**Hand-over after the visit: rate table for a balance-research laboratory**

A university institute studies the sense of balance. Its workshop is fitting out one room and needs a rate table: a powered turntable with a three-axis gimbal that holds a small specimen by the head. We expect to build one a year. It is a premium instrument, and results count for more than price.

**Use**
- The table turns endlessly at up to 120 deg/s and reaches at least 80 deg/s² with a 5 kg specimen at any radius. Vibration is itself a stimulus, so it must run smoothly.
- The head sits on the spin axis or up to 300 mm from it. It is set at least 80° each way in heading and roll, and 40° in pitch, and changing an angle must not shift it. Settings change between runs, never during one, and must be readable so that they can be repeated.
- The body lies behind the head, up to 220 mm long.
- An electrode advances at least 10 mm, readable to 0.01 mm, with no hand on the head. Two weak electrode signals must come out while the table turns.
- The table is locked while people load it, and can't be driven then. If power fails, it stops within a second.

**Site**
- Indoors, with saline spills.
- Three M12 studs stand 45 mm out of the floor, evenly spaced on a 340 mm circle. The floor isn't quite level.
- Everything that turns stays within a clear circle of 1.6 m diameter. The head is no higher than 1 m. Total mass is under 180 kg.
- The workshop supplies the console: a 48 V servo amplifier of up to 25 A, 24 V, 12 V and 5 V supplies, and the stop circuit. Its cables are often unplugged, so no plug may fit the wrong socket.

**Our side**
We have a general machine shop with sheet work, welding and assembly. Regular suppliers cover castings, forgings, mouldings, gears, grinding, circuit boards and finishes.

## Design

## What a head off centre does to the table

The gimbal, its yoke and carriage come to about 40 kg, and the specimen adds 5 kg. At a radius of 334 mm and 120 deg/s (2.09 rad/s) these 45 kg pull outward with 45 × 0.334 × 2.09² = 66 N. Their weight tips the table with 45 × 9.81 × 0.334 = 147 N m.

Inertia is estimated at 5.5 kg m² centred, and 5.5 + 45 × 0.334² = 10.5 kg m² at full radius. That case sizes the motor. At 80 deg/s² it needs 10.5 × 1.4 + 3 for drag = 18 N m.

## Choices that set the layout

| Question | Chosen | Rejected, and why |
|---|---|---|
| Spin drive | Torque motor on the spindle | A 5:1 belt needs only a 4.4 N m motor, but its meshing teeth shake the specimen |
| Radius | The whole gimbal slides | Sliding the holder inside the gimbal takes the head off the crossing of the axes: 300 mm off, a 40° turn shifts it by 205 mm |
| Rails | 20 mm round shafts held at their ends | Profile rails would follow every unevenness of a laser-cut deck |
| Yoke | Two uprights | One arm opens a side, but its single pivot takes 19 × 9.81 × 0.198 = 37 N m, with 12 mm of room beside the frame |
| Settings | Hand clamps and scales | Motors bring wiring and electrical noise to the electrodes, for moves made only between runs |
| Deck | 12 mm aluminium | Steel adds 35 kg and 4.4 kg m², and acceleration drops to (22 − 3)/14.9 = 1.27 rad/s², or 73 deg/s² |
| Base | Iron casting | A welded drum avoids a pattern, but needs three boxed-in anchor pockets and rings heavy enough to machine |

## A drive with nothing meshing

The motor gives 22 N m rated and 60 N m peak, at 8.5 and 23 A. At full radius the rating leaves (22 − 3)/10.5 = 1.8 rad/s², about 104 deg/s².

Two taper roller bearings stand back to back, their rollers 180 mm apart. The tipping moment puts about 147/0.18 = 820 N on each, which is little for bearings of this size. The hollow spindle carries the signal cable up from a 24-way slip ring. Encoder and slip ring sit lowest, where they can be changed through a hatch.

A spring-applied 32 N m brake closes when power fails: 2.09 × 10.5/(32 + 3) = 0.63 s to rest, after the time that it takes to close. For loading, a 10 mm pin is pushed down from the deck into the fixed cover, and a sensor under its hole keeps the drive off.

At full radius the centre of mass lies about 100 mm off centre. Feet on a 340 mm circle support only 85 mm toward each side, so the floor studs are essential. The studs lie under the base, and three pockets give access to their nuts. Three levelling feet take up the floor.

## Rails and deck under 45 kg

Each rail spans 488 mm between its blocks. With 220 N at the middle, a simply supported rail sags 220 × 488³/(48 × 210,000 × 7,854) = 0.32 mm. A 16 mm rail would sag 0.8 mm.

Each carriage block has an M10 clamp screw with a brass tip. A 60 N hand at 35 mm gives about 1 kN. At a friction of 0.15 the two screws hold about 300 N against the 66 N. Each press also loads two ball bushes with about 500 N, within their 882 N rating.

## Three angles about one point

Swivel, tilt and roll axes cross at the head, 875 mm above the floor. Each has its own clamp and stop.

- **Swivel.** An M12 screw squeezes the carriage plate between a bronze ring and the pin's head. A 60 N hand at 130 mm gives about 3.3 kN, and 3,300 × 0.15 × (0.0625 + 0.019) = 40 N m. The deck alone has 2.3 of the 5.5 kg m², so the motor's peak loads the clamp with at most 60 × 3.2/5.5 = 35 N m.
- **Tilt.** Frame, tray and specimen weigh about 19 kg. Even 60 mm off axis they turn with 11 N m. Disc springs give 1,010 N, and the jaw passes 58/74 of it to the wheel's rim: 790 × 2 × 0.15 × 0.063 = 15 N m.
- **Roll.** Tray and specimen, 14 kg at 55 mm, need 7.6 N m. The front washers give about 1,010 × 0.15 × (0.0355 + 0.029) = 9.8 N m. A second clamp at the rear adds to it.

Bare marks would have to be counted, 60 of them out to 300 mm, so the slide and all three angles have engraved figures, and the angles a minus on one side of zero. The flutes of the roll dial stand 10° apart, so it has marks every 5° beside its index.

The tray clears the frame by only 2 mm at each end, so its leads don't cross there. They pass through the drilled rear stub, where they merely twist.

## An electrode moved through oil

A screw beside the head would need a hand there, and a motor would disturb the signals. Instead a crank on the deck drives a small hydraulic cylinder. The cylinder at the electrode has twice the piston area, so one 0.5 mm turn moves the electrode 0.25 mm. With 50 ticks a turn, each is 0.005 mm; the dial's figures count from the crank's arm. The arm hides zero and two ticks on each side of it, and near each whole turn the index on the case too. A second index, ten ticks to one side, must therefore be engraved there; it reads 0.05 mm off the first.

An advance of 10 mm takes 40 turns, too many to count. A scale under the feed nut therefore has a mark for each turn and figures in millimetres of advance. Its foot is slotted, so that a mark can be set to the nut's front edge with the crank's arm upright.

## Signals out, saline out

The first amplifier sits on the tray, close to the electrodes, and the second on the deck. Coiled leads and oil lines give slack for slide and swivel. Spills through the deck's bore run along a gutter in the hub to a drain, and a lip seal guards the spindle. The power, feedback and signal connectors have three shell sizes.

## Materials and processes for one a year

| Pieces | Material | Process, and what it asks |
|---|---|---|
| Pedestal | Cast iron | Sand cast; 8 mm walls, rounded pockets, a main core |
| Cartridge, end shield | Cast iron | Turned, the first from a sand casting and the second from bar; motor and bearing seats concentric |
| Spindle | Steel C45 | Turned; journals and seal lands ground in one holding |
| Hub, top cover | Aluminium 6061-T6 | Milled from sawn rounds, from both sides |
| Deck, ring, yoke base | Aluminium 6061-T6 | Laser-cut plate, then drilled |
| Carriage blocks and plate, lugs, head frame | Aluminium 6061-T6 | Milled from block or plate |
| Uprights, frame, tray | Mild steel S235 | Stock sections and laser-cut plate, welded; fitting holes made afterwards |
| Clamp screws | 42CrMo4 | Turned, nickel-plated |
| Stow parts, rear stub | Stainless steel 303 | Turned |
| Covers of the boxes, feed scale | Aluminium 5052-H32 | Laser-cut and bent; the scale is engraved |

Motor, brake, encoder, slip ring, bearings, ball bushes, seals, connectors and oil cylinders are bought.

## Building it around its welds

The drive is assembled on the bench and lowered into the pedestal as a unit. Hub, ring and deck follow. The carriage is threaded on its rails before these are screwed down.

The frame is tacked round the bare tray on 2 mm shims. Its lug holes are drilled after welding. The uprights are placed by their bearings, and only then dowelled to the base. This avoids machining large weldments, but a replacement upright or frame must be fitted by hand.

## Against the brief

| Target | Verdict |
|---|---|
| 120 deg/s, endless | Met: no end stops, and about 5.4 V of back-EMF against 48 V |
| 80 deg/s² at any radius | About 104 by estimated inertia; to be tested |
| 5 kg specimen | Clamps hold by calculation; friction to be tested |
| 300 mm radius | Met: 0 to 334 mm |
| 80°, 40°, 80° | Met: 90°, 45°, 90° each way |
| Head stays put when turned | The axes cross at it; error to be measured |
| Readable settings | Met: marks every 5 mm and 5°, with figures every 50 mm, every 30° for swivel and roll, and every 15° for tilt |
| 220 mm body | Met: 245 mm from the back of the head to the rim |
| Electrode 10 mm, to 0.01 mm | 12 mm, ticks of 0.005 mm at the crank, and whole turns on the feed nut's scale; what the oil lines' give takes from the advance is to be tested. Within 0.01 mm of each whole turn the crank's arm hides the index, so before release the case must be given a second one |
| Two signals while turning | Channels provided; noise to be tested |
| Locked for loading | Missed: the pin locks only at one deck position and with the slide at either end; the workshop's stop circuit must heed the pin's sensor. A radius in between is set with the pin up and the drive able to start, so before release the pin must move to the opposite side of the spindle, which the slide leaves free at every radius. The oil lines sweep over that spot, and a path that keeps them clear of it through all of slide and swivel has to be worked out; the hand's reach there under a swivelled yoke is to be checked |
| Stop within 1 s | About 0.63 s, which leaves the brake 0.37 s to close; to be tested |
| 1.6 m circle | Met: about 1.4 m, at full radius |
| Head below 1 m | Met: 875 mm |
| Under 180 kg | Estimated at 136 to 155 kg; to be weighed |
| Floor studs, levelling, connectors | Met: the nuts end 38.3 mm up the 45 mm studs, which leaves 6.7 mm for levelling; shell sizes 14, 16 and 20 |
| 25 A from the amplifier | Met: 23 A at peak |
| Smooth running, saline | To be tested. Rails and ball bushes are of plain hardened steel, which saline rusts, so stainless ones must replace them before release |
| Price | Not costed |

The loading pin's move, the oil lines' new path, the feed dial's second index and the stainless rails and ball bushes are not yet in the model.

Weak spots:
- There is no counterweight, so at full radius the 66 N and the 147 N m turn with the deck and reach the floor. How far base and floor give must be worked out before release, and a counterweight added if the head would feel it.
- The outer rail blocks stand 209 mm beyond the ring, measured along the slide. As a plain cantilever the deck sags about 0.2 mm there, and its corners sag more. The head's shift from this is still to be calculated, and the deck ribbed if it is too much.
- Patterns and cores for two castings a year are dear.
- The deck has no guard, so nobody may be in the room while it spins. The workshop must be asked for a door switch in its stop circuit; this is still open.

design.py (build123d, millimetres) builds the pieces and their assembly, and ends with product, the parts list, where each made piece names the folder of its shop programs. Its other words: bodies: what moves as one, the first standing still; joins: how the copies of a body hold; joints: a tree, each at 0 in the pose drawn; stops: copies that meet at the end of a range; couples: gears, screws, belts and cables; followers: pushed along until they touch; cables: drawn only; order: each copy with the way it comes from, and how far; show: about six seconds of the product at work; stands: false if it is held, hung or bolted down; mounted: what a wall, door or bench holds; carries: the load of its use; yearly: how many are made in a year; spec: the ratings, loads, sizes and flows of such a product; drives: what moves each axis; tools: tool points with their payload. Part 1 of 5:

FILE: design.py
"""Rate table with a three-axis specimen gimbal: powered spin; slide, swivel, tilt and roll set by hand."""

import math

from build123d import *


# ---- Settings of the hand axes as drawn, and their travel
SLIDE_AT, TILT_AT, ROLL_AT = 4, 12, 56
SWIVEL_MAX, TILT_MAX, ROLL_MAX = 90, 45, 90  # each way from the middle

# ---- Threads and fits
PITCH = {3: 0.5, 4: 0.7, 5: 0.8, 6: 1, 8: 1.25, 10: 1.5, 12: 1.75, 16: 2}
CLEAR = {3: 3.4, 4: 4.5, 5: 5.5, 6: 6.6, 8: 9, 10: 11, 12: 13.5}
CAP_HEAD = {3: 5.5, 4: 7, 5: 8.5, 6: 10, 8: 13, 10: 16}
COUNTERBORE = {3: 6.5, 4: 8, 5: 10, 6: 11, 8: 15}
SUNK_HEAD = 2.24  # ISO 10642 head, in diameters
M6_WASHER = 1.6  # ISO 7089
RUN, SLIP, REGISTER, PRESS, BEARING_FIT, BALL_FIT = 0.05, 0.03, 0.1, 0.03, 0.02, 0.01  # taken off, or added to, the shaft; a register is a large spigot, and a slip fit is turned to its measured bore
LEAD_IN = 0.5
DOWEL, DOWEL_FIT, CUP_FIT = 6, 0.02, 0.04  # a pin's hole is reamed so much under size, and a bearing's seat bored (P7)
STOP_PIN, STOP_PLAY, STOP_DEEP = (8, 16), 0.2, 5
CLINCH = {3: (4.2, 6.3, 1.5), 4: (5.4, 7.9, 2)}  # self-clinching nuts: shank, body, height
TERMINAL_T, TERMINAL_END = 0.8, (21.5, 0, 2)  # crimp ring terminal M6
M8_WASHER, DISC_SPRING, DISC_SPRING_H = (16, 8.4, 1.6), (16, 8.2, 0.9), 1  # ISO 7089; DIN 2093 A, 1.25 high when free and drawn as clamped
LINE_CLIP = 6  # a P-clip for two leads or two lines

# ---- Pedestal; its own +x points at the connectors
FOOT_D, TOP_D, PEDESTAL_H, SHOULDER_R = 400, 352, 305, 8
PEDESTAL_WALL, PEDESTAL_ROOF, SOLE_T, SOLE_BORE = 8, 14, 16, 288
PEDESTAL_TURN = 216
POCKET_ANGLES = (60, 180, 300)
POCKET_FLOOR, POCKET_R, POCKET_LIP_R = 25, 12, 4
POCKET_BACK, POCKET_MOUTH = (142, 92, 62), (204, 120, 102)  # radius, width, height
ANCHOR_PCD, ANCHOR_SPREAD, ANCHOR_STUD_L, LEVELLER_L = 340, 7, 45, 45
LEVELLER_BASE, LEVELLER_WELL = (44, 8), (46, 9)
ENTRY_Z, ENTRY_FLAT, ENTRY_WALL, ENTRY_PITCH = 96, 176, 10, 47
ENTRY_PLATE, ENTRY_WINDOW, ENTRY_SCREWS = (144, 52, 5), (126, 36, 8), (133, 41)
SHELLS = {  # no plug fits another's socket
    "Feedback": dict(y=-ENTRY_PITCH, flange=28.6, screws=23, back=19, barrel=22.2, ring=29.4),  # MIL-DTL-26482, shell 14
    "Power": dict(y=0, flange=38.1, screws=29.4, back=28.6, barrel=31.8, ring=37.3),  # MIL-DTL-5015, shell 20
    "Signal": dict(y=ENTRY_PITCH, flange=31, screws=24.6, back=22.2, barrel=25.4, ring=32.5)}  # MIL-DTL-26482, shell 16
SHELL_FLANGE_T, SHELL_PLAY = 3, 0.6
LEAD_ANGLE, LEAD_NOTCH, SENSOR_HOLE = 30, (24, 114), 18  # the notch, by width and reach, passes the drive's leads as it is lowered in
HATCH_ANGLE, HATCH_Z, HATCH_FLAT, HATCH_RECESS = 240, 85, 170, (220, 116)
HATCH, HATCH_WINDOW, HATCH_SCREWS = (150, 110, 2), (124, 84, 12), (138, 98)
BOTTOM_COVER_D, BOTTOM_COVER_T, BOTTOM_RECESS, BOTTOM_PCD = 322, 2, 6, 306
BOTTOM_ANGLES = [pocket + side for pocket in POCKET_ANGLES for side in (-40, 40)]

# ---- Spin drive, as heights above the floor
UPPER_BEARING = dict(bore=70, od=125, t=26.25, b=24, cup=21, roller=12.9, n=20, angle=16, lean=14.14, apex=-179.9, reach=199.5)  # 30214
LOWER_BEARING = dict(bore=60, od=110, t=23.75, b=22, cup=19, roller=11.8, n=19, angle=14.93, lean=13.13, apex=-170.2, reach=187.2)  # 30212
UPPER_SEAT, LOWER_SEAT = 292, 137
UPPER_SHOULDER, LOWER_BACK = UPPER_SEAT + UPPER_BEARING["t"], LOWER_SEAT - LOWER_BEARING["t"]
CARTRIDGE_TOP, CARTRIDGE_FOOT = 321, 143
CARTRIDGE_FLANGE_D, CARTRIDGE_SPIGOT, CARTRIDGE_D, CARTRIDGE_BORE, CARTRIDGE_PCD = 240, 184, 180, 158, 212
CORED_SEAT, CORED_NECK, CORED_D, CORED_ROOF, WINDING_BORE, WINDING_ROOF = 104, 72, 145, 281, 148, 278
MOTOR_SEAT, MOTOR_OD, MOTOR_STACK, MOTOR_GAP_D, MOTOR_BORE, MOTOR_ENDS = 270, 150, 65, 116, 98, 7.5
MOTOR_FOOT = MOTOR_SEAT - MOTOR_STACK
UPPER_SEAL, LOWER_SEAL, GREASE_WELL = (70, 85, 8), (60, 80, 8), (112, 2)  # DIN 3760; the bearings are packed for life
GREASE_RING = (87, 106, 0.3)  # its flat, its lip and its sheet
LEAD_HOLES = ((16, 188), (8, 170))  # size and height: motor and Hall sensors, brake
BRAKE_SEAT, BRAKE_OD, BRAKE_BORE, BRAKE_L, BRAKE_PCD = 148, 140, 62, 38, 124
SHIELD_FOOT, SHIELD_FLANGE, SHIELD_BOSS_D, SHIELD_PCD, SHIELD_BOSS_PCD = 114, 131, 134, 169, 122
SPINDLE_TOP, COLLAR_TOP, COLLAR_FOOT, SLEEVE_TOP, SLEEVE_FOOT, ENCODER_SEAT, SPINDLE_FOOT = 364, 346, 322, 277, 201, 98, 78
SPIGOT_D, COLLAR_D, COLLAR_PCD, SPINDLE_D, SPINDLE_BORE, SLIP_RING_SHAFT = 60, 100, 80, 65, 25, 26
SPINDLE_KEY, SPINDLE_KEY_Z, SPINDLE_KEY_SUNK, KEY_OVER = (18, 11, 32), (240, 168), 7, 4.4  # DIN 6885 for shafts of 58 to 65
SPINDLE_RELIEF, TAB_SLOT, SLEEVE_RELIEF = (56.8, 113.5, 117.5), (8, 3, 28), (61.8, 199.5, 203.5)  # M60 x 2; MB12 tab; M65 x 2
SLEEVE_FLANGE, SLEEVE_WAIST, SLEEVE_NUT = 106, (84, 218, 257), (85, 14)
GLAND, GLAND_THREAD_L, SPINDLE_BORE_TOP = (20, 1.5), 12, 222
TAB_WASHER_T, LOCKNUT_T, TAB_SLOT_Z, SLIP_RING_SEAT, SHOULDER_D, SHIELD_BORE = 1.5, 11, 104, 90, 82, 98
ENCODER_D, ENCODER_BORE, ENCODER_HUB, ENCODER_SCREW_Z, READER_SCREWS = 81.49, 40, 56, 14, (58, 14)
READER_BRACKET, READER_BRACKET_ANGLE = (47, 71, 70), 26  # inner and outer radius, width
TORQUE_PIN, TORQUE_PIN_HOLE = (5, 60, 12), 4.99  # size, length, depth in the shield; a light press in cast iron

# ---- Neck, hub, ring and deck
NECK_D, NECK_FOOT, NECK_TOP, NECK_BOSS_D, NECK_BOSS_TOP = 340, 305.5, 338, 146, 344
SEAL_OD, SEAL_W = 120, 12
NECK_HOLLOW, STOW_HOLE_DEEP, STOW_SENSOR = (145, 34, 24, 16), 8, (8, 1, 30)  # radius, width, depth, angle left solid each side of the stow hole; thread, pitch, length
HUB_D, HUB_FOOT, HUB_TOP = 370, 340, 380
HUB_WELL, HUB_WELL_FLOOR, HUB_POCKET_D, HUB_POCKET_PCD, HUB_POCKET_FLOOR = 104, 362, 96, 220, 348
DRAIN_D, DRAIN_PCD, GUTTER_W = 7, 300, 10
RING_D, RING_BORE = 460, 290
DECK_D, DECK_W, DECK_T, DECK_TOP, DECK_BORE = 1150, 520, 12, 412, 56
DECK_FOOT = DECK_TOP - DECK_T
DECK_PCD, DECK_SCREW_ANGLE, DECK_DOWEL, DECK_DOWEL_L, DECK_DOWEL_ANGLE = 340, 50, 8, 50, 80
CLIP_X, CLIP, CLIP_SCREW_Y = -42, (8, 1.2, 10), 11  # cable, wall, width
STOW_R, STOW_ANGLE, STOW_WELL, STOW_PIN, STOW_TRAVEL, STOW_EYE, STOW_RING_LEAN = 158, 20, 56, 10, 10, 430, 50
STOW_BUSH, STOW_FLATS, STOW_COLLAR, STOW_STEM, STOW_EYE_D = (20, 16), 17, (18, 2), (6, 5), 2.5
STOW_THREAD, STOW_NECK, STOW_SCREW_Z, STOW_O_RING, STOW_O_RING_Z = (16, 1.5, 19), 7, 4, (7.5, 1.5), 395

# ---- Slide
RAIL_D, RAIL_L, RAIL_Y, RAIL_Z, RAIL_END = 20, 600, 240, 439, 467
RAIL_BLOCK, RAIL_BLOCK_LIP, RAIL_BLOCK_SCREWS = (56, 40, 48), (6, 7), 32
CARRIAGE_L, CARRIAGE_W, CARRIAGE_H, CARRIAGE_BORE, CARRIAGE_BOSS = 150, 40, 42, 32, (36, 8)
CARRIAGE_LEDGE, CARRIAGE_FOOT, CARRIAGE_T, CARRIAGE_SCREW_PITCH = 22, 434, 16, 55
RAIL_BUSH_L, WIPER_D, WIPER_T = 42, 32, 2  # LM20 ball bushes
END_PLATE_T, END_PLATE_BORE, END_PLATE_TOE, END_PLATE_SCREW, BUSH_SPACER_BORE = 3, 22, 4, (15.5, 16.5), 25
BLOCK_L = CARRIAGE_L - 2 * END_PLATE_T
SLIDE_TRAVEL = RAIL_L - 2 * RAIL_BLOCK[0] - CARRIAGE_L - 2 * WIPER_T
SLIDE_SCREW, BRASS_TIP = (27, 20, 23), (6, 8, 3)  # head, its length, shank; size, length, how far proud
RULE, RULE_Y, RULE_STEP = (340, 12, 1), 253, 5

# ---- Swivel
DISC_D, DISC_FOOT, DISC_T, DISC_PCD = 301, 452, 10, 180
SCALE_T, SCALE_GAP, SCALE_TALL_ANGLE, SCALE_STEP, SCALE_SEAM = 1.5, 0.05, 44, 5, 1
THRUST_RING, THRUST_SUNK = (140, 110, 3), 1
SWIVEL_PIN, SWIVEL_BUSH, SWIVEL_HEAD, SWIVEL_KEY, SWIVEL_STOP_R = 30, (38, 20, 46, 4), 5, (8, 7, 20), 120
SWIVEL_PIN_FOOT, SWIVEL_PIN_TOP, SWIVEL_KEY_Z = CARRIAGE_FOOT - SWIVEL_BUSH[3] - SWIVEL_HEAD, 475, 463
SWIVEL_WASHER, SWIVEL_SCREW, LEVER = (44, 6), (24, 22, 27), (12, 145)
LEVER_AT, LEVER_RISE = 62, 8  # it rises, and so turns all round over the slave cylinder and its lines
INDEX_BLOCK, INDEX_Y, INDEX_ANGLE, INDEX_EDGE = (13, 36, 26), 153, 55, 0.4

# ---- Yoke
YOKE_D, YOKE_W, YOKE_T = 532, 212, 15
YOKE_FOOT = DISC_FOOT + DISC_T
YOKE_TOP = YOKE_FOOT + YOKE_T
UPRIGHT_Y, FOOT_T, FOOT_SCREW, FOOT_DOWEL = 198, 10, (68, 234), (92, 228)
LINE_HOLE, LINE_HOLE_AT, YOKE_CLIP_AT, FOOT_CLIP_AT = 10, (-92, -132), (-62, -118), (-44, 52)
COLUMN_FOOT = YOKE_TOP + FOOT_T
COLUMN_W, COLUMN_DEEP, COLUMN_WALL, COLUMN_H, COLUMN_NECK = 50, 30, 5, 470, 14
GUSSET_T, GUSSET_FOOT, GUSSET_TIP, GUSSET_H, GUSSET_SCREW = 6, 78, 12, 406, (10, 331)
RIB_FOOT, RIB_TIP, RIB_H = 58, 22, 288
WINDOW, WINDOW_ABOVE, COLUMN_CABLE_HOLE = (28, 32, 4), 52, (10, 11.5, 18)
POINTER, POINTER_R = (6, 0.6, 7.5), 3.5  # in the window: base, tip, height
AXIS_Z = 875
PIVOT_SHANK, PIVOT_COLLAR, PIVOT_BLOCK_H, PIVOT_THREAD, PIVOT_THREAD_L = 18, 26, 38, 16, 17
TILT_BEARING, TILT_CLIP = (20, 42, 12), (19, 1.2)  # 6004; DIN 471 groove
TILT_CLAMP_BELOW, TILT_STOP_R, TILT_SCREW = 79, 48, (18, 59, 20)
TILT_SCREW_PLAIN, TILT_SPRINGS, ROLL_SPRINGS = 6, 4, 2
WHEEL_GAP, PAD_BELOW, PAD_D, PAD_SHANK = 1, 63, 10, 4
WHEEL_D, WHEEL_BODY_D, WHEEL_HUB_D, WHEEL_BORE, WHEEL_RIM, WHEEL_RECESS, WHEEL_PCD = 136, 116, 80, 36, 4, (112, 1.5), 64
JAW_W, JAW_HEEL, JAW_STEP, JAW_TOE, JAW_RELIEF = 30, 60, 10, 19, (4, 1)  # from the screw

# ---- Frame; heights from the crossing of the axes
FRAME_L, FRAME_W, CHANNEL, CHANNEL_WALL, FRAME_TOP = 610, 372, 20, 3, -44
LUG_R, LUG_T, LUG_INSET, LUG_SCREWS, LUG_TAB, INDEX_DEEP = 46, 14, 2, 60, (36, 56), 0.4
PACKING, PACKING_CHAMFER = (90, 15, CHANNEL - 2 * CHANNEL_WALL - 0.4), 1.5  # bedded in epoxy, and clear of the channel's roots
END_LUG_X, SIDE_LUG_Y = FRAME_L / 2 - CHANNEL + LUG_INSET, FRAME_W / 2 - CHANNEL + LUG_INSET
WHEEL_Y, WHEEL_BODY_Y = SIDE_LUG_Y + LUG_T, FRAME_W / 2 + 2
STUB_D, STUB_FLANGE, STUB_PCD, STUB_BUSH, STUB_KEY, ROLL_STOP_R = 12, (34, 4), 24, (16, 12), (4, 4, 16), 34
STUB_BORE = 5.5  # the preamplifier's two leads pass through the rear stub
DIAL_D, DIAL_T, DIAL_BOSS, DIAL_TICKS, DIAL_TICK_L = 86, 24, (44, 1.5), 36, 14
FRICTION_WASHER, REAR_DIAL_T = (DIAL_D, 56, 4), 3
ROLL_NUT, ROLL_KNOB_BELOW = (16, 24), 21
DRAG_DISC, DRAG_FLATS, DRAG_SPACER = (64, 4), 8, (18, 8.4, 18)

# ---- Tray; heights from the roll axis
TRAY_L, TRAY_W, RIM, RIM_WALL, RIM_R, RIM_TOP = 566, 290, 25, 3, 3, -46
RIM_Y, FLOOR_TOP, FLOOR_T, FLOOR_INSET = TRAY_W / 2 - RIM / 2, RIM_TOP - RIM, 2, 5
HANGER_T = 8
HANGER_X = TRAY_L / 2 - HANGER_T
SOCKET_X, PEG_X, TIE_POST_X = (-90, -72, -46, -26), 140, (150, -264)
RIM_LEAD_HOLE, CRUSH_SLEEVE, CRUSH_HOLE = 8, 8, 8.2
PEG, TIE_POST, POST_THREAD_L = (14, 38), (11, 20), 14.5
TIE_DOWNS = ((150, 56), (150, -56), (130, 38), (180, 0), (50, 0), (10, -56), (236, -50))

# ---- Head holder
BRIDGE_X, BRIDGE, POST, POST_Y = -107, (22, 200, 18), (22, 36), 82
U_W, U_ARM, U_T, U_BACK, U_YOKE, U_TIP, U_R, U_SCREW_Y = 120, 19, 16, -118, -82, 8, 8, 40
EAR_BAR, EAR_TIP, EAR_GAP = (6, 74), (3, 5), 12
BRASS_ROD, BRASS_ROD_HEAD, BRASS_ROD_Y = (6, 66), (12, 8), 30
NOSE_BAR, NOSE_BAR_X, BITE_PIN = (10, 76, 14), -62, (3, 26)
NOSE_CLAMP, NOSE_TOE, NOSE_HEEL, NOSE_SCREWS = (24, 3), (23.5, 8), (2, 1), ((1, -8), (1, 8))  # width, thickness; reach, width; length, height
CARRIER, CARRIER_REACH = (22, 10), (87, 122)  # width, thickness; from its screw to the electrode
EARTH_SCREW, EARTH_THREAD_L = (12, 14, 10), 11
SKULL = ((13, 7, 5, 2), (8, 14, 11, 3), (0, 17, 14, 4), (-12, 19, 15, 4), (-25, 17, 13, 3), (-37, 11, 9, 1), (-48, 6, 6, 0))  # x, half width, half height, rise

# ---- Boxes and boards
BOX_L, BOX_W, BOX_H, BOX_T, BOX_FLANGE = 168, 76, 80, 1.5, 16
BOX_GROMMET, BOX_GROMMET_Z, BOX_FIXING, BOX_COVER_SCREWS, BOX_SOCKET_X = 12, 12.5, 124, (150, 44), (-54, -32, -10)
BOX_SOCKET_HOLE = 8.2
PREAMP_AT, JUNCTION_AT = (-212, 33), (-357, 98)
BOARD, BOARD_HOLES, STANDOFF = (96, 56, 1.6), (86, 46), (4.2, 8)
INTERFACE_PLUGS = {"brake supply": (-32, -18), "signals": (4, -18), "brake": (-32, 18), "stow": (-18, 18), "Hall": (-1, 18), "encoder": (24, 18)}
AMPLIFIER_PLUG_X = 42
LEAD_CLIP, LEAD_CLIP_ROOM, LEAD_CLIP_WALL = (16, 12, 1.5), (7, 4), 1.2

# ---- Hydraulic microdrive
DRIVE_PLATE, DRIVE_PLATE_AT, DRIVE_SPACER, DRIVE_FEET = (336, 236, 12), (-358, 23), (20, 16), (250, 150)
DRIVE_TOP = DECK_TOP + DRIVE_SPACER[1] + DRIVE_PLATE[2]
CASE, CASE_BACK_X, CASE_Y, CASE_COVER_T = (152, 102, 51), -514, 14, 5
CASE_WALL, CASE_BACK, CASE_R, CASE_FIXING, CASE_CORNER = 8, 11, 10, 100, 6
CASE_FRONT_X = CASE_BACK_X + CASE[2] + CASE_COVER_T
FEED_Y, FEED_Z, FEED_PITCH, FEED_D, FEED_BUSH, FEED_TIP_X = -23, 497, 0.5, 8, (12, 8, 16, 2), -404
MODULE, PINION_TEETH, WHEEL_TEETH, GEAR_X, GEAR_W, GEAR_ANGLE = 1, 19, 76, -496, 8, 25
GEAR_CENTRES = MODULE * (PINION_TEETH + WHEEL_TEETH) / 2
THUMB_Y, THUMB_Z = FEED_Y + GEAR_CENTRES * math.cos(math.radians(GEAR_ANGLE)), FEED_Z + GEAR_CENTRES * math.sin(math.radians(GEAR_ANGLE))
THUMB_HUB, THUMB_BORE, THUMB_SLOT, BACKLASH = (18, 19.8), 8.1, (84, 10), 0.1
CRANK_X, CRANK, CRANK_HANDLE = -530, (42, 18, 8), (6, 32)
FEED_FLAT, FEED_FLAT_L = 3.5, 15  # from the axis
FEED_DIAL, FEED_DIAL_TICKS, FEED_INDEX_L, WAVE_WASHER = (48, 6), 50, 6, (14, 8.2, 0.15, 0.4)  # a tick is 0.005 at the electrode; the washer is 0.6 high when free
CASE_PORT, CASE_PORTS, CASE_PIN, CASE_PIN_AT = 8, ((0, 66), (35, 66)), (3, 12), (-483, 23)
FEED_NUT_X, FEED_NUT, GUIDE_OFF, GUIDE, GUIDE_FOOT = -434, (52, 26, 16), 29, (6, 70), (18, 16)
FEED_SCALE = (44, 20, 43, 1.5)  # length, foot, height, sheet; it ends 1 under the nut
RAM, RAM_SPIGOT, RAM_BORE, RAM_BACK, RAM_OUT = (16, 33), (14, 5), (9, 30), 8, 16
BRACKET_X, BRACKET, BRACKET_HEAD_R, BRACKET_TOE, BRACKET_FIXING = -345, (82, 12), 24, 18, 50
HOLDER, HOLDER_AT, HOLDER_AXIS = (18, 28, 30), (88, 140), 20
SLAVE_RATIO, SLAVE_BORE, SLAVE_ROD, SLAVE_PISTON = 0.5, 11.3, 4, (-20, -14)  # its piston has twice the master's area
DRIVE_CLIPS_AT = ((-270, 0), (-248, 128))  # the lines and the leads

DOWN = (Align.CENTER, Align.CENTER, Align.MAX)
UP = (Align.CENTER, Align.CENTER, Align.MIN)


def polar(radius, angle):
    return radius * math.cos(math.radians(angle)), radius * math.sin(math.radians(angle))


def circle_of(pcd, count, first=0):
    return [polar(pcd / 2, first + 360 * k / count) for k in range(count)]


def corners_of(length, width, x=0, y=0):
    return [(x + a * length / 2, y + b * width / 2) for a, b in ((1, 1), (-1, 1), (-1, -1), (1, -1))]


def facing(origin, z_dir, x_dir=None):
    """A place whose z points along z_dir: out of a hole, or from a screw's shank to its head."""
    return Plane(origin, x_dir=x_dir, z_dir=z_dir).location


def on_top(points, z):
    return [Pos(x, y, z) for x, y in points]


def beneath(points, z):
    return [facing((x, y, z), (0, 0, -1), (1, 0, 0)) for x, y in points]


def outline(points, base=0):
    """A turned outline from (diameter, height) corners; a third number chamfers that corner. Heights count from base."""
    plain, result = [Vector(p[0] / 2, p[1] - base) for p in points], []
    for k, corner in enumerate(plain):
        if len(points[k]) == 2:
            result.append(corner)
        else:
            result += [corner + (other - corner).normalized() * points[k][2] for other in (plain[k - 1], plain[(k + 1) % len(plain)])]
    return [(round(p.X, 4), round(p.Y, 4)) for p in result]


def half_section(points):
    with BuildSketch(Plane.XZ) as section:
        Polygon(*points, align=None)
    return section.sketch


def tapped(d, depth, pitch=None):
    """A blind thread, with two pitches of tap drill under it."""
    pitch = pitch or PITCH[d]
    Cylinder(d / 2, depth, align=DOWN, mode=Mode.SUBTRACT)
    Cylinder((d - pitch) / 2, depth + 2 * pitch, align=DOWN, mode=Mode.SUBTRACT)


def drilled(d, depth):
    Cylinder(d / 2, depth, align=DOWN, mode=Mode.SUBTRACT)


def counterbored(d, sunk, depth):
    drilled(CLEAR[d], depth)
    drilled(COUNTERBORE[d], sunk)


def countersunk(d, depth):
    drilled(CLEAR[d], depth)
    Cone(CLEAR[d] / 2, SUNK_HEAD * d / 2, (SUNK_HEAD * d - CLEAR[d]) / 2, align=DOWN, mode=Mode.SUBTRACT)


def seat(d, depth):
    """A fitting bore with its lead-in."""
    drilled(d, depth)
    Cone(d / 2, d / 2 + LEAD_IN, LEAD_IN, align=DOWN, mode=Mode.SUBTRACT)


def stop_groove(z, radius, middle, swing, stop=STOP_PIN[0]):
    """The curved groove in which a stop of that size swings so far each way."""
    with BuildSketch(Plane.XY.offset(z)) as groove:
        with BuildLine():
            path = CenterArc((0, 0), radius, middle - swing, 2 * swing)
        SlotArc(path, stop + STOP_PLAY)
    return groove.sketch


STROKES = {  # of an engraved figure: middle, width and height, in half heights of the figure
    "a": (0.5, 2, 1, 0), "b": (1, 1.5, 0, 1), "c": (1, 0.5, 0, 1), "d": (0.5, 0, 1, 0), "e": (0, 0.5, 0, 1), "f": (0, 1.5, 0, 1), "g": (0.5, 1, 1, 0)}
FIGURES = {"0": "abcdef", "1": "bc", "2": "abdeg", "3": "abcdg", "4": "bcfg", "5": "acdfg", "6": "acdefg", "7": "abc", "8": "abcdefg", "9": "abcdfg", "-": "g"}


def figures(number, height):
    """A number to be engraved in straight strokes, with its middle on the origin."""
    half, text = height / 2, str(number)
    with BuildSketch() as drawn:
        for k, figure in enumerate(text):
            for stroke in FIGURES[figure]:
                x, y, wide, high = STROKES[stroke]
                with Locations(((1.6 * (k - (len(text) - 1) / 2) + x - 0.5) * half, (y - 1) * half)):
                    Rectangle(wide * half + height / 9, high * half + height / 9)
    return drawn.sketch


def keyway(z, bore, width, over):
    with BuildSketch(Plane.XY.offset(z)) as slot:
        Rectangle(bore / 2 + over, width, align=(Align.MIN, Align.CENTER))
    return slot.sketch


def key_seat(floor, z, key):
    """A round-ended key seat on the +x side of a shaft."""
    with BuildSketch(Plane((floor, 0, z), x_dir=(0, 0, 1), z_dir=(1, 0, 0))) as slot:
        SlotOverall(key[2], key[0])
    return slot.sketch


def gear_outline(z, teeth):
    """Involute teeth of 20 degrees, with a tooth on +x."""
    pitch_r = MODULE * teeth / 2
    base_r, tip_r, root_r = pitch_r * math.cos(math.radians(20)), pitch_r + MODULE, pitch_r - 1.25 * MODULE
    involute = lambda r: math.tan(a := math.acos(min(base_r / r, 1))) - a
    half = lambda r: math.degrees((math.pi * MODULE / 2 - BACKLASH) / (2 * pitch_r) + involute(pitch_r) - involute(r))
    edges = []
    for middle in (360 * k / teeth for k in range(teeth)):
        rising, falling = ([polar(r, middle + side * half(r)) for r in (root_r, pitch_r, tip_r)] for side in (-1, 1))
        edges += [Edge.make_three_point_arc(*rising), Edge.make_line(rising[2], falling[2]), Edge.make_three_point_arc(*falling[::-1]),
                  Edge.make_line(falling[0], polar(root_r, middle + 360 / teeth - half(root_r)))]
    with BuildSketch(Plane.XY.offset(z)) as gear:
        add(Face(Wire(edges)))
    return gear.sketch


# ======== Pedestal

ANCHORS = [polar(ANCHOR_PCD / 2, a + ANCHOR_SPREAD) for a in POCKET_ANGLES]
LEVELLERS = [polar(ANCHOR_PCD / 2, a - ANCHOR_SPREAD) for a in POCKET_ANGLES]
BOTTOM_SCREWS = [polar(BOTTOM_PCD / 2, a) for a in BOTTOM_ANGLES]
CARTRIDGE_SCREWS, NECK_SCREWS = circle_of(CARTRIDGE_PCD, 6), circle_of(CARTRIDGE_PCD, 6, 30)
STOW_HOLE_ANGLE = STOW_ANGLE - PEDESTAL_TURN
STOW_HOLE_AT = polar(STOW_R, STOW_HOLE_ANGLE)


def pedestal_radius(z):
    return (FOOT_D + (TOP_D - FOOT_D) * z / PEDESTAL_H) / 2


def pedestal_skin(foot=0):
    with BuildPart() as skin:
        revolve(half_section([(0, foot), (pedestal_radius(foot), foot), (TOP_D / 2, PEDESTAL_H), (0, PEDESTAL_H)]), Axis.Z)
        fillet(skin.edges().filter_by(GeomType.CIRCLE).sort_by(Axis.Z)[-1], SHOULDER_R)
    return skin.part


def anchor_pocket(wall=0, mouth=POCKET_MOUTH[0] + POCKET_R):
    """One anchor pocket, on +x; with a wall, the lump that it makes inside the pedestal."""
    back, floor = POCKET_BACK[0] - wall, -3 * POCKET_R - wall if wall else POCKET_FLOOR
    flare = lambda k, x: POCKET_BACK[k] + (POCKET_MOUTH[k] - POCKET_BACK[k]) * (x - POCKET_BACK[0]) / (POCKET_MOUTH[0] - POCKET_BACK[0])
    with BuildPart() as pocket:
        with BuildSketch(Plane.XY.offset(floor)):
            Polygon(*[(x, side * (flare(1, x) / 2 + wall)) for x, side in ((back, -1), (mouth, -1), (mouth, 1), (back, 1))], align=None)
        extrude(amount=PEDESTAL_H)
        with BuildSketch(Plane.XZ):
            Polygon((back, floor), (mouth, floor), *[(x, POCKET_FLOOR + flare(2, x) + 1.2 * wall) for x in (mouth, back)], align=None)
        extrude(amount=FOOT_D, both=True, mode=Mode.INTERSECT)
        fillet(pocket.edges().filter_by(lambda edge: back + 1 < edge.center().X < mouth - 1), POCKET_R + wall)
        if not wall:
            fillet(pocket.faces().sort_by(Axis.X)[0].edges(), POCKET_R / 2)
    return pocket.part


def pocket_with_lip():
    """What one pocket takes from the pedestal's skin, with its rounded mouth."""
    with BuildPart() as pocketed:
        add(pedestal_skin())
        add(anchor_pocket(), mode=Mode.SUBTRACT)
        wall = pocketed.faces().filter_by(GeomType.CONE).sort_by(SortBy.AREA)[-1]
        fillet(wall.edges().filter_by(lambda edge: POCKET_FLOOR - 1 < edge.center().Z < PEDESTAL_H / 2 and edge.geom_type != GeomType.LINE), POCKET_LIP_R)
    return pedestal_skin() - pocketed.part


def pedestal_room(bore, below, above):
    """The cored inside, open at both ends."""
    roof = PEDESTAL_H - PEDESTAL_ROOF
    inner = lambda z: pedestal_radius(z) - PEDESTAL_WALL
    with BuildPart() as room:
        with BuildSketch(Plane.XZ) as section:
            Polygon((0, below), (SOLE_BORE / 2, below), (SOLE_BORE / 2, SOLE_T), (inner(SOLE_T), SOLE_T), (inner(roof), roof), (bore / 2, roof), (bore / 2, above), (0, above), align=None)
            fillet(section.vertices().sort_by(Axis.X)[-2:], 6)
        revolve(axis=Axis.Z)
        with Locations(*[Rot(0, 0, a) for a in POCKET_ANGLES]):
            add(anchor_pocket(PEDESTAL_WALL), mode=Mode.SUBTRACT)
        with BuildSketch(Plane((ENTRY_FLAT - ENTRY_WALL, 0, ENTRY_Z), x_dir=(0, 1, 0), z_dir=(1, 0, 0))):  # pad behind the connector plate
            RectangleRounded(ENTRY_PLATE[0] + 54, ENTRY_PLATE[1] + 24, 12)
        extrude(amount=30, mode=Mode.SUBTRACT)
        with Locations(Rot(0, 0, HATCH_ANGLE) * Pos(HATCH_FLAT - ENTRY_WALL, 0, 0)):  # pad behind the hatch
            Box(40, HATCH_RECESS[0] + 10, HATCH_Z + HATCH_RECESS[1] / 2 + PEDESTAL_WALL, align=(Align.MIN, Align.CENTER, Align.MIN), mode=Mode.SUBTRACT)
    return room.part


ENTRY_PLANE, HATCH_PLANE = (Plane((x, 0, z), x_dir=(0, 1, 0), z_dir=(1, 0, 0)) for x, z in ((ENTRY_FLAT, ENTRY_Z), (HATCH_FLAT, HATCH_Z)))


def recess(plane, flat, window):
    """A flat in the wall for a plate, and the window behind it."""
    with BuildPart() as pocket:
        with BuildSketch(plane):
            Rectangle(*flat)
        extrude(amount=30)
        fillet(pocket.edges().filter_by(Axis.Y).group_by(Axis.X)[0], 3)
        with BuildSketch(plane):
            RectangleRounded(*window)
        extrude(amount=-ENTRY_WALL)
    return pocket.part


def entry_pocket():
    return recess(ENTRY_PLANE, (ENTRY_PLATE[0] + 36, ENTRY_PLATE[1] + 8), ENTRY_WINDOW)


def hatch_pocket():
    return recess(HATCH_PLANE, HATCH_RECESS, HATCH_WINDOW)


def radial_slot(z, inner, outer, width, angle):
    """A round-ended slot between those radii."""
    with BuildSketch(Plane.XY.offset(z)) as slot:
        with Locations(polar((inner + outer) / 2, angle)):
            SlotOverall(outer - inner, width, rotation=angle)
    return slot.sketch


def lead_notch(z):
    return radial_slot(z, CARTRIDGE_SPIGOT / 2 - LEAD_NOTCH[0], LEAD_NOTCH[1], LEAD_NOTCH[0], LEAD_ANGLE)


def make_pedestal():
    with BuildPart() as pedestal:
        add(pedestal_skin())
        add(pedestal_room(CARTRIDGE_SPIGOT, -1, PEDESTAL_H + 1), mode=Mode.SUBTRACT)
        with Locations(*[Rot(0, 0, a) for a in POCKET_ANGLES]):
            add(pocket_with_lip(), mode=Mode.SUBTRACT)
        with Locations((0, 0, PEDESTAL_H)):
            seat(CARTRIDGE_SPIGOT, 2)
        extrude(lead_notch(PEDESTAL_H), amount=-PEDESTAL_ROOF, mode=Mode.SUBTRACT)
        for size, places in ((8, CARTRIDGE_SCREWS), (SENSOR_HOLE, [STOW_HOLE_AT])):
            with Locations(*on_top(places, PEDESTAL_H)):
                drilled(size, PEDESTAL_ROOF + 2)
        with Locations(*beneath([(0, 0)], 0)):
            drilled(BOTTOM_COVER_D + 2, BOTTOM_RECESS)
        with Locations(*beneath(BOTTOM_SCREWS, 0)):
            drilled(5, SOLE_T)
        with Locations(*beneath(ANCHORS, 0)):
            drilled(CLEAR[12], POCKET_FLOOR + 1)
        with Locations(*beneath(LEVELLERS, 0)):
            drilled(12, POCKET_FLOOR + 1)
            drilled(*LEVELLER_WELL)
        add(entry_pocket(), mode=Mode.SUBTRACT)
        with Locations(*[ENTRY_PLANE.location * Pos(x, y) for x, y in corners_of(*ENTRY_SCREWS)]):
            drilled(4, ENTRY_WALL + 1)
        add(Rot(0, 0, HATCH_ANGLE) * hatch_pocket(), mode=Mode.SUBTRACT)
        with Locations(*[Rot(0, 0, HATCH_ANGLE) * HATCH_PLANE.location * Pos(x, y) for x, y in corners_of(*HATCH_SCREWS)]):
            drilled(4, ENTRY_WALL + 1)
    return pedestal.part


CONNECTOR_SCREWS = [place for shell in SHELLS.values() for place in corners_of(shell["screws"], shell["screws"], shell["y"])]


def make_connector_plate():
    with BuildPart() as plate:
        with BuildSketch():
            RectangleRounded(*ENTRY_PLATE[:2], 3)
        extrude(amount=ENTRY_PLATE[2])
        for shell in SHELLS.values():
            with Locations((shell["y"], 0, ENTRY_PLATE[2])):
                drilled(shell["back"] + SHELL_PLAY, ENTRY_PLATE[2])
        for size, places in ((3, CONNECTOR_SCREWS), (CLEAR[4], corners_of(*ENTRY_SCREWS))):
            with Locations(*on_top(places, ENTRY_PLATE[2])):
                drilled(size, ENTRY_PLATE[2])
    return plate.part


def make_hatch():
    """It carries the interface board; encoder and slip ring are changed through its window."""
    with BuildPart() as hatch:
        with BuildSketch():
            RectangleRounded(*HATCH[:2], 4)
        extrude(amount=HATCH[2])
        for size, places in ((CLEAR[4], HATCH_SCREWS), (STANDOFF[0], BOARD_HOLES)):
            with Locations(*on_top(corners_of(*places), HATCH[2])):
                drilled(size, HATCH[2])
    return hatch.part


def make_bottom_cover():
    with BuildPart() as cover:
        Cylinder(BOTTOM_COVER_D / 2, BOTTOM_COVER_T, align=UP)
        for size, places in ((CLEAR[5], BOTTOM_SCREWS), (LEVELLER_WELL[0], LEVELLERS)):
            with Locations(*on_top(places, BOTTOM_COVER_T)):
                drilled(size, BOTTOM_COVER_T)
    return cover.part


def make_board():
    with BuildPart() as board:
        Box(*BOARD, align=UP)
        with Locations(*on_top(corners_of(*BOARD_HOLES), BOARD[2])):
            drilled(3.2, BOARD[2])
    return board.part


def make_interface_board():
    return make_board()


def make_amplifier_board():
    return make_board()


# ======== Spin drive

UPPER_SEAL_TOP = UPPER_SEAT - GREASE_WELL[1]
UPPER_SEAL_FOOT, LOWER_SEAL_FOOT = UPPER_SEAL_TOP - UPPER_SEAL[2], BRAKE_SEAT - LOWER_SEAL[2]
CARTRIDGE_OUTLINE = outline([
    (CARTRIDGE_BORE, CARTRIDGE_FOOT, 1), (CARTRIDGE_D, CARTRIDGE_FOOT, 1), (CARTRIDGE_D, 287), (CARTRIDGE_SPIGOT - REGISTER, 290), (CARTRIDGE_SPIGOT - REGISTER, PEDESTAL_H),
    (CARTRIDGE_FLANGE_D - REGISTER, PEDESTAL_H, LEAD_IN), (CARTRIDGE_FLANGE_D - REGISTER, CARTRIDGE_TOP, 1), (UPPER_BEARING["od"] - CUP_FIT, CARTRIDGE_TOP, 1), (UPPER_BEARING["od"] - CUP_FIT, UPPER_SEAT),
    (GREASE_WELL[0], UPPER_SEAT), (GREASE_WELL[0], UPPER_SEAL_TOP), (UPPER_SEAL[1], UPPER_SEAL_TOP, LEAD_IN), (UPPER_SEAL[1], UPPER_SEAL_FOOT), (UPPER_SEAL[1] - 6, UPPER_SEAL_FOOT), (UPPER_SEAL[1] - 6, CORED_ROOF),
    (CORED_D - 6, CORED_ROOF), (CORED_D, WINDING_ROOF), (WINDING_BORE, WINDING_ROOF), (WINDING_BORE, MOTOR_SEAT),
    (MOTOR_OD + RUN, MOTOR_SEAT), (MOTOR_OD + RUN, MOTOR_FOOT, LEAD_IN), (CARTRIDGE_BORE, MOTOR_FOOT)], CARTRIDGE_FOOT)
SHIELD_SCREWS, BRAKE_SCREWS = circle_of(SHIELD_PCD, 6, 30), circle_of(BRAKE_PCD, 3, 60)


def make_cartridge():
    top = CARTRIDGE_TOP - CARTRIDGE_FOOT
    with BuildPart() as cartridge:
        revolve(half_section(CARTRIDGE_OUTLINE), Axis.Z)
        with Locations(*on_top(CARTRIDGE_SCREWS, top)):
            drilled(CLEAR[8], CARTRIDGE_TOP - PEDESTAL_H)
        with Locations(*on_top(NECK_SCREWS, top)):
            drilled(6, CARTRIDGE_TOP - PEDESTAL_H)
        with Locations(*beneath(SHIELD_SCREWS, 0)):
            tapped(6, 15)
        for size, z in LEAD_HOLES:
            with Locations(Rot(0, 0, LEAD_ANGLE) * facing((CARTRIDGE_D / 2, 0, z - CARTRIDGE_FOOT), (1, 0, 0))):
                drilled(size, 20)
    return cartridge.part


SHIELD_OUTLINE = outline([
    (LOWER_BEARING["od"] - CUP_FIT, SHIELD_FOOT, 1), (SHIELD_BOSS_D, SHIELD_FOOT, LEAD_IN), (SHIELD_BOSS_D, SHIELD_FLANGE), (CARTRIDGE_D, SHIELD_FLANGE, LEAD_IN), (CARTRIDGE_D, CARTRIDGE_FOOT, LEAD_IN),
    (CARTRIDGE_BORE - SLIP, CARTRIDGE_FOOT), (CARTRIDGE_BORE - SLIP, BRAKE_SEAT, 1), (LOWER_SEAL[1], BRAKE_SEAT, LEAD_IN), (LOWER_SEAL[1], LOWER_SEAL_FOOT), (LOWER_SEAL[1] - 6, LOWER_SEAL_FOOT),
    (LOWER_SEAL[1] - 6, LOWER_SEAT + 1), (SHIELD_BORE, LOWER_SEAT + 1), (SHIELD_BORE, LOWER_SEAT), (LOWER_BEARING["od"] - CUP_FIT, LOWER_SEAT)], SHIELD_FOOT)
READER_BRACKET_SCREWS = [polar(SHIELD_BOSS_PCD / 2, side * READER_BRACKET_ANGLE) for side in (-1, 1)]
TORQUE_PIN_AT = polar(SHIELD_BOSS_PCD / 2, 120)


def make_end_shield():
    with BuildPart() as shield:
        revolve(half_section(SHIELD_OUTLINE), Axis.Z)
        with Locations(*on_top(SHIELD_SCREWS, CARTRIDGE_FOOT - SHIELD_FOOT)):
            drilled(CLEAR[6], CARTRIDGE_FOOT - SHIELD_FLANGE)
        with Locations(*on_top(BRAKE_SCREWS, BRAKE_SEAT - SHIELD_FOOT)):
            tapped(6, 14)
        with Locations(*beneath(READER_BRACKET_SCREWS, 0)):
            tapped(4, 10)
        with Locations(*beneath([TORQUE_PIN_AT], 0)):
            drilled(TORQUE_PIN_HOLE, TORQUE_PIN[2] + 1)
    return shield.part


READER_HOLES = [(READER_SCREWS[0], side * READER_SCREWS[1]) for side in (-1, 1)]


def make_reader_bracket():
    inner, outer, width = READER_BRACKET
    height = SHIELD_FOOT - ENCODER_SEAT
    with BuildPart() as bracket:
        with BuildSketch():
            with Locations(((inner + outer) / 2, 0)):
                RectangleRounded(outer - inner, width, 3)
        extrude(amount=height)
        with Locations(*beneath(READER_BRACKET_SCREWS, 0)):
            counterbored(4, 4, height)
        with Locations(*beneath(READER_HOLES, 0)):
            tapped(3, 8)
    return bracket.part


UPPER_JOURNAL, LOWER_JOURNAL = UPPER_BEARING["bore"] + BEARING_FIT, LOWER_BEARING["bore"] + BEARING_FIT  # m5
SEAL_LAND_TOP, BRAKE_TOP, SPINDLE_NECK = BRAKE_SEAT + 2, BRAKE_SEAT + BRAKE_L, GLAND[0] - GLAND[1]
SPINDLE_OUTLINE = outline([
    (SLIP_RING_SHAFT, SPINDLE_FOOT, LEAD_IN), (ENCODER_BORE - SLIP, SPINDLE_FOOT, 1), (ENCODER_BORE - SLIP, ENCODER_SEAT), (LOWER_BEARING["bore"], ENCODER_SEAT, 1.5),
    (LOWER_BEARING["bore"], SPINDLE_RELIEF[1] + 1), (LOWER_JOURNAL, SPINDLE_RELIEF[2] - 1), (LOWER_JOURNAL, SEAL_LAND_TOP), (BRAKE_BORE - SLIP, SEAL_LAND_TOP, LEAD_IN), (BRAKE_BORE - SLIP, BRAKE_TOP),
    (SPINDLE_D - SLIP, BRAKE_TOP, 1.2), (SPINDLE_D - SLIP, SLEEVE_TOP), (UPPER_JOURNAL, SLEEVE_TOP, LEAD_IN), (UPPER_JOURNAL, UPPER_SHOULDER), (SHOULDER_D, UPPER_SHOULDER), (SHOULDER_D, COLLAR_FOOT),
    (COLLAR_D, COLLAR_FOOT, LEAD_IN), (COLLAR_D, COLLAR_TOP, 1), (SPIGOT_D - SLIP, COLLAR_TOP), (SPIGOT_D - SLIP, SPINDLE_TOP, 1), (SPINDLE_NECK, SPINDLE_TOP), (SPINDLE_NECK, SPINDLE_BORE_TOP + 1.2),
    (SPINDLE_BORE, SPINDLE_BORE_TOP), (SPINDLE_BORE, SLIP_RING_SEAT), (SLIP_RING_SHAFT, SLIP_RING_SEAT)], SPINDLE_FOOT)
SPINDLE_GROOVES = [(d, low - SPINDLE_FOOT, high - SPINDLE_FOOT) for d, low, high in (SPINDLE_RELIEF, SLEEVE_RELIEF, (UPPER_BEARING["bore"] - 0.8, UPPER_SHOULDER - 3, UPPER_SHOULDER))]
KEYED_SEATS = list(zip((SPINDLE_D, BRAKE_BORE), SPINDLE_KEY_Z))  # size and height: rotor sleeve, brake
COLLAR_SCREWS, COLLAR_DOWEL = circle_of(COLLAR_PCD, 6), polar(COLLAR_PCD / 2, 30)


def groove_section(d, low, high):
    return half_section([(d / 2, low), (d, low), (d, high), (d / 2, high)])


def make_spindle():
    with BuildPart() as spindle:
        revolve(half_section(SPINDLE_OUTLINE), Axis.Z)
        for groove in SPINDLE_GROOVES:
            revolve(groove_section(*groove), Axis.Z, mode=Mode.SUBTRACT)
        with Locations((0, 0, SPINDLE_TOP - SPINDLE_FOOT)):
            drilled(GLAND[0], GLAND_THREAD_L)
        for d, z in KEYED_SEATS:
            extrude(key_seat(d / 2 - SPINDLE_KEY_SUNK, z - SPINDLE_FOOT, SPINDLE_KEY), amount=10, mode=Mode.SUBTRACT)
        extrude(key_seat(LOWER_BEARING["bore"] / 2 - TAB_SLOT[1], TAB_SLOT_Z - SPINDLE_FOOT, TAB_SLOT), amount=10, mode=Mode.SUBTRACT)
        with Locations(*on_top(COLLAR_SCREWS, COLLAR_TOP - SPINDLE_FOOT)):
            tapped(8, 16)
        with Locations(*on_top([COLLAR_DOWEL], COLLAR_TOP - SPINDLE_FOOT)):
            drilled(DOWEL - DOWEL_FIT, 13)
        with Locations(facing((0, -ENCODER_BORE / 2, ENCODER_SEAT - ENCODER_SCREW_Z - SPINDLE_FOOT), (0, -1, 0))):  # the slip ring's set screw passes here
            drilled(CLEAR[4], ENCODER_BORE / 2)
    return spindle.part


ROTOR_TOP = MOTOR_SEAT + 2
SLEEVE_OUTLINE = outline([
    (SPINDLE_D, SLEEVE_FOOT, LEAD_IN), (MOTOR_BORE - SLIP, SLEEVE_FOOT, 1), (MOTOR_BORE - SLIP, ROTOR_TOP), (SLEEVE_FLANGE, ROTOR_TOP), (SLEEVE_FLANGE, SLEEVE_TOP, LEAD_IN), (SPINDLE_D, SLEEVE_TOP, LEAD_IN)], SLEEVE_FOOT)
SLEEVE_GROOVE = (SLEEVE_WAIST[0], SLEEVE_WAIST[1] - SLEEVE_FOOT, SLEEVE_WAIST[2] - SLEEVE_FOOT)


def make_rotor_sleeve():
    """A locknut clamps it against the spindle's shoulder, so that it drives without play; the key is there if the nut lets go."""
    with BuildPart() as sleeve:
        revolve(half_section(SLEEVE_OUTLINE), Axis.Z)
        revolve(groove_section(*SLEEVE_GROOVE), Axis.Z, mode=Mode.SUBTRACT)
        extrude(keyway(0, SPINDLE_D, SPINDLE_KEY[0], KEY_OVER), amount=SLEEVE_TOP - SLEEVE_FOOT, mode=Mode.SUBTRACT)
    return sleeve.part


def ring(od, bore, height):
    with BuildPart() as part:
        Cylinder(od / 2, height, align=UP)
        Cylinder(bore / 2, height, align=UP, mode=Mode.SUBTRACT)
    return part.part


# ======== Neck, hub, ring and deck

STOW_AT = polar(STOW_R, STOW_ANGLE)
DECK_SCREWS, DECK_DOWELS = circle_of(DECK_PCD, 6, DECK_SCREW_ANGLE), circle_of(DECK_PCD, 2, DECK_DOWEL_ANGLE)
HUB_POCKETS = circle_of(HUB_POCKET_PCD, 6, DECK_SCREW_ANGLE)
NECK_OUTLINE = outline([
    (CARTRIDGE_FLANGE_D, NECK_FOOT, LEAD_IN), (NECK_D, NECK_FOOT), (NECK_D, NECK_TOP), (NECK_BOSS_D, NECK_TOP), (NECK_BOSS_D, NECK_BOSS_TOP), (SEAL_OD, NECK_BOSS_TOP, LEAD_IN),
    (SEAL_OD, NECK_BOSS_TOP - SEAL_W), (COLLAR_D + 4, NECK_BOSS_TOP - SEAL_W), (COLLAR_D + 4, CARTRIDGE_TOP), (CARTRIDGE_FLANGE_D, CARTRIDGE_TOP)], NECK_FOOT)


def neck_hollow(z):
    radius, width, depth, solid = NECK_HOLLOW
    with BuildSketch(Plane.XY.offset(z)) as hollow:
        with BuildLine():
            path = CenterArc((0, 0), radius, STOW_HOLE_ANGLE + solid, 360 - 2 * solid)
        SlotArc(path, width)
    return hollow.sketch


def make_top_cover():
    top = NECK_TOP - NECK_FOOT
    with BuildPart() as cover:
        revolve(half_section(NECK_OUTLINE), Axis.Z)
        with Locations(*on_top(NECK_SCREWS, top)):
            counterbored(6, 7, NECK_TOP - CARTRIDGE_TOP)
        with Locations(*beneath(CARTRIDGE_SCREWS, CARTRIDGE_TOP - NECK_FOOT)):
            drilled(COUNTERBORE[8], 9)  # room for the heads
        with Locations(*on_top([STOW_HOLE_AT], top)):
            seat(STOW_PIN + 0.2, STOW_HOLE_DEEP)
            drilled(STOW_SENSOR[0], top)
        extrude(neck_hollow(0), amount=NECK_HOLLOW[2], mode=Mode.SUBTRACT)
    return cover.part


HUB_OUTLINE = outline([
    (NECK_BOSS_D + 4, HUB_FOOT), (HUB_D, HUB_FOOT, 2), (HUB_D, HUB_TOP), (HUB_WELL, HUB_TOP), (HUB_WELL, HUB_WELL_FLOOR), (SPIGOT_D, HUB_WELL_FLOOR), (SPIGOT_D, COLLAR_TOP, LEAD_IN), (NECK_BOSS_D + 4, COLLAR_TOP)], HUB_FOOT)


def gutter(z):
    return radial_slot(z, HUB_WELL / 2 - GUTTER_W, (HUB_POCKET_PCD - HUB_POCKET_D) / 2 + GUTTER_W, GUTTER_W, DECK_SCREW_ANGLE)

def make_table_hub():
    """What is spilt through the deck runs from the well into a pocket, and out through the pockets' drains."""
    top = HUB_TOP - HUB_FOOT
    with BuildPart() as hub:
        revolve(half_section(HUB_OUTLINE), Axis.Z)
        with Locations(*on_top(HUB_POCKETS, top)):
            drilled(HUB_POCKET_D, HUB_TOP - HUB_POCKET_FLOOR)
        extrude(gutter(top), amount=HUB_WELL_FLOOR - HUB_TOP, mode=Mode.SUBTRACT)
        with Locations(*on_top(circle_of(DRAIN_PCD, len(HUB_POCKETS), DECK_SCREW_ANGLE), top)):
            drilled(DRAIN_D, top)
        with Locations(*on_top(COLLAR_SCREWS, HUB_WELL_FLOOR - HUB_FOOT)):
            drilled(CLEAR[8], HUB_WELL_FLOOR - COLLAR_TOP)
        with Locations(*on_top([COLLAR_DOWEL], HUB_WELL_FLOOR - HUB_FOOT)):
            drilled(DOWEL, HUB_WELL_FLOOR - COLLAR_TOP)
        with Locations(*on_top(DECK_SCREWS, top)):
            tapped(10, 22)
        with Locations(*on_top(DECK_DOWELS, top)):
            drilled(DECK_DOWEL, HUB_TOP - DECK_TOP + DECK_DOWEL_L + 2)
        with Locations(*on_top([STOW_AT], top)):
            drilled(STOW_PIN + 0.2, top)
    return hub.part


def make_table_ring():
    thick = DECK_FOOT - HUB_TOP
    with BuildPart() as plate:
        add(ring(RING_D, RING_BORE, thick))
        for size, places in ((CLEAR[10], DECK_SCREWS), (DECK_DOWEL, DECK_DOWELS), (STOW_THREAD[0], [STOW_AT])):
            with Locations(*on_top(places, thick)):
                drilled(size, thick)
    return plate.part


STOW_BUSH_OUTLINE = outline([
    (STOW_PIN, -STOW_THREAD[2], LEAD_IN), (STOW_THREAD[0], -STOW_THREAD[2], 1), (STOW_THREAD[0], 0), (STOW_BUSH[0], 0, LEAD_IN), (*STOW_BUSH, 1), (STOW_PIN, STOW_BUSH[1], LEAD_IN)])
STOW_BUSH_RELIEF = (13.6, -3, 0)


def make_stow_bush():
    with BuildPart() as bush:
        revolve(half_section(STOW_BUSH_OUTLINE), Axis.Z)
        revolve(groove_section(*STOW_BUSH_RELIEF), Axis.Z, mode=Mode.SUBTRACT)
        Box(STOW_BUSH[0], STOW_FLATS, 4 * STOW_BUSH[1], mode=Mode.INTERSECT)
        with Locations(facing((STOW_BUSH[0] / 2, 0, STOW_SCREW_Z), (1, 0, 0))):
            drilled(4, STOW_BUSH[0] / 2)
    return bush.part


# The stow pin is drawn pulled up. Its collar stops it below, and the set screw in its neck above; an O-ring keeps it where it is put.
STOW_TIP, STOW_COLLAR_FOOT, STOW_NECK_FOOT = HUB_FOOT + 1, DECK_FOOT + STOW_BUSH[1] + STOW_TRAVEL, DECK_FOOT + STOW_SCREW_Z - 2
STOW_COLLAR_TOP = STOW_COLLAR_FOOT + STOW_COLLAR[1]
STOW_PIN_OUTLINE = outline([
    (0, STOW_TIP), (STOW_PIN - RUN, STOW_TIP, 1), (STOW_PIN - RUN, STOW_COLLAR_FOOT), (STOW_COLLAR[0], STOW_COLLAR_FOOT), (STOW_COLLAR[0], STOW_COLLAR_TOP, LEAD_IN),
    (STOW_STEM[0], STOW_COLLAR_TOP), (STOW_STEM[0], STOW_COLLAR_TOP + STOW_STEM[1], LEAD_IN), (0, STOW_COLLAR_TOP + STOW_STEM[1])], STOW_EYE)
STOW_PIN_GROOVES = [(d, low - STOW_EYE, high - STOW_EYE) for d, low, high in (
    (STOW_O_RING[0], STOW_O_RING_Z - 1, STOW_O_RING_Z + 1), (STOW_NECK, STOW_NECK_FOOT, STOW_NECK_FOOT + STOW_TRAVEL + 5))]


def make_stow_pin():
    with BuildPart() as pin:
        revolve(half_section(STOW_PIN_OUTLINE), Axis.Z)
        for groove in STOW_PIN_GROOVES:
            revolve(groove_section(*groove), Axis.Z, mode=Mode.SUBTRACT)
        with Locations(facing((STOW_STEM[0] / 2, 0, 0), (1, 0, 0))):
            drilled(STOW_EYE_D, STOW_STEM[0])
    return pin.part


RAIL_BLOCK_X = (RAIL_END - RAIL_BLOCK[0] / 2, RAIL_END - RAIL_L + RAIL_BLOCK[0] / 2)
RAIL_SCREWS = [(x + a * RAIL_BLOCK_SCREWS / 2, b * RAIL_Y) for x in RAIL_BLOCK_X for b in (-1, 1) for a in (-1, 1)]
DRIVE_FEET_AT = corners_of(*DRIVE_FEET, *DRIVE_PLATE_AT)


def make_deck():
    with BuildPart() as deck:
        with BuildSketch() as plan:
            Circle(DECK_D / 2)
            Rectangle(DECK_D, DECK_W, mode=Mode.INTERSECT)
            fillet(plan.vertices().filter_by(lambda v: abs(v.Y) > 1), 3)
            Circle(DECK_BORE / 2, mode=Mode.SUBTRACT)
            with Locations(STOW_AT):
                Circle(STOW_WELL / 2, mode=Mode.SUBTRACT)
        extrude(amount=DECK_T)
        with Locations(*on_top(DECK_SCREWS, DECK_T)):
            countersunk(10, DECK_T)
        for size, places in ((DECK_DOWEL, DECK_DOWELS), (CLEAR[8], RAIL_SCREWS), (CLEAR[6], DRIVE_FEET_AT), (4, [(CLIP_X, CLIP_SCREW_Y)])):
            with Locations(*on_top(places, DECK_T)):
                drilled(size, DECK_T)
    return deck.part


# ======== Slide

RAIL_GROUND = RAIL_D - BALL_FIT  # h6
RAIL_OUTLINE = outline([(0, 0), (RAIL_GROUND, 0, 1), (RAIL_GROUND, RAIL_L, 1), (0, RAIL_L)])


def turned(points):
    with BuildPart() as part:
        revolve(half_section(points), Axis.Z)
    return part.part


def make_rail():
    return turned(RAIL_OUTLINE)


def make_rail_block():
    length, width, height = RAIL_BLOCK
    axis = RAIL_Z - DECK_TOP
    with BuildPart() as block:
        Box(length, width, height, align=UP)
        chamfer(block.edges().filter_by(Axis.X).group_by(Axis.Z)[-1], 2)
        with Locations((0, width / 2, 0)):
            Box(length, *RAIL_BLOCK_LIP, align=(Align.CENTER, Align.MIN, Align.MIN))
        with Locations(facing((length / 2, 0, axis), (1, 0, 0), (0, 1, 0))):
            seat(RAIL_D, length)
        with Locations(*beneath([(side * RAIL_BLOCK_SCREWS / 2, 0) for side in (-1, 1)], 0)):
            drilled(8, axis)
        with Locations((0, 0, height)):
            drilled(6, height - axis)
    return block.part


RULE_TICKS = [(k * RULE_STEP, 10 if k % 10 == 0 else 7 if k % 2 == 0 else 5) for k in range(SLIDE_TRAVEL // RULE_STEP + 1)]  # place and length


def make_slide_rule():
    length, width, thick = RULE
    with BuildPart() as rule:
        with Locations((-RULE_STEP, 0)):
            Box(length, width, thick, align=(Align.MIN, Align.CENTER, Align.MIN))
        with BuildSketch(Plane.XY.offset(thick)):
            for x, tick in RULE_TICKS:
                with Locations((x, width / 2 - 1 - tick / 2)):
                    Rectangle(0.2, tick)
        extrude(amount=-0.3, mode=Mode.SUBTRACT)
        for x, tick in RULE_TICKS:
            if tick == 10:  # ahead of its mark, and upright from outside the rail
                extrude(Pos(x + 3.4, -4, thick) * Rot(0, 0, 180) * figures(x, 2.4), amount=-0.3, mode=Mode.SUBTRACT)
    return rule.part


CARRIAGE_SCREW_X = [k * CARRIAGE_SCREW_PITCH for k in (-1, 0, 1)]
LEDGE_MIDDLE = (CARRIAGE_W + CARRIAGE_LEDGE) / 2
BLOCK_ENDS = [facing((side * BLOCK_L / 2, 0, 0), (side, 0, 0), (0, side, 0)) for side in (-1, 1)]
END_PLATE_SCREWS = [(side * END_PLATE_SCREW[0], side * END_PLATE_SCREW[1]) for side in (-1, 1)]
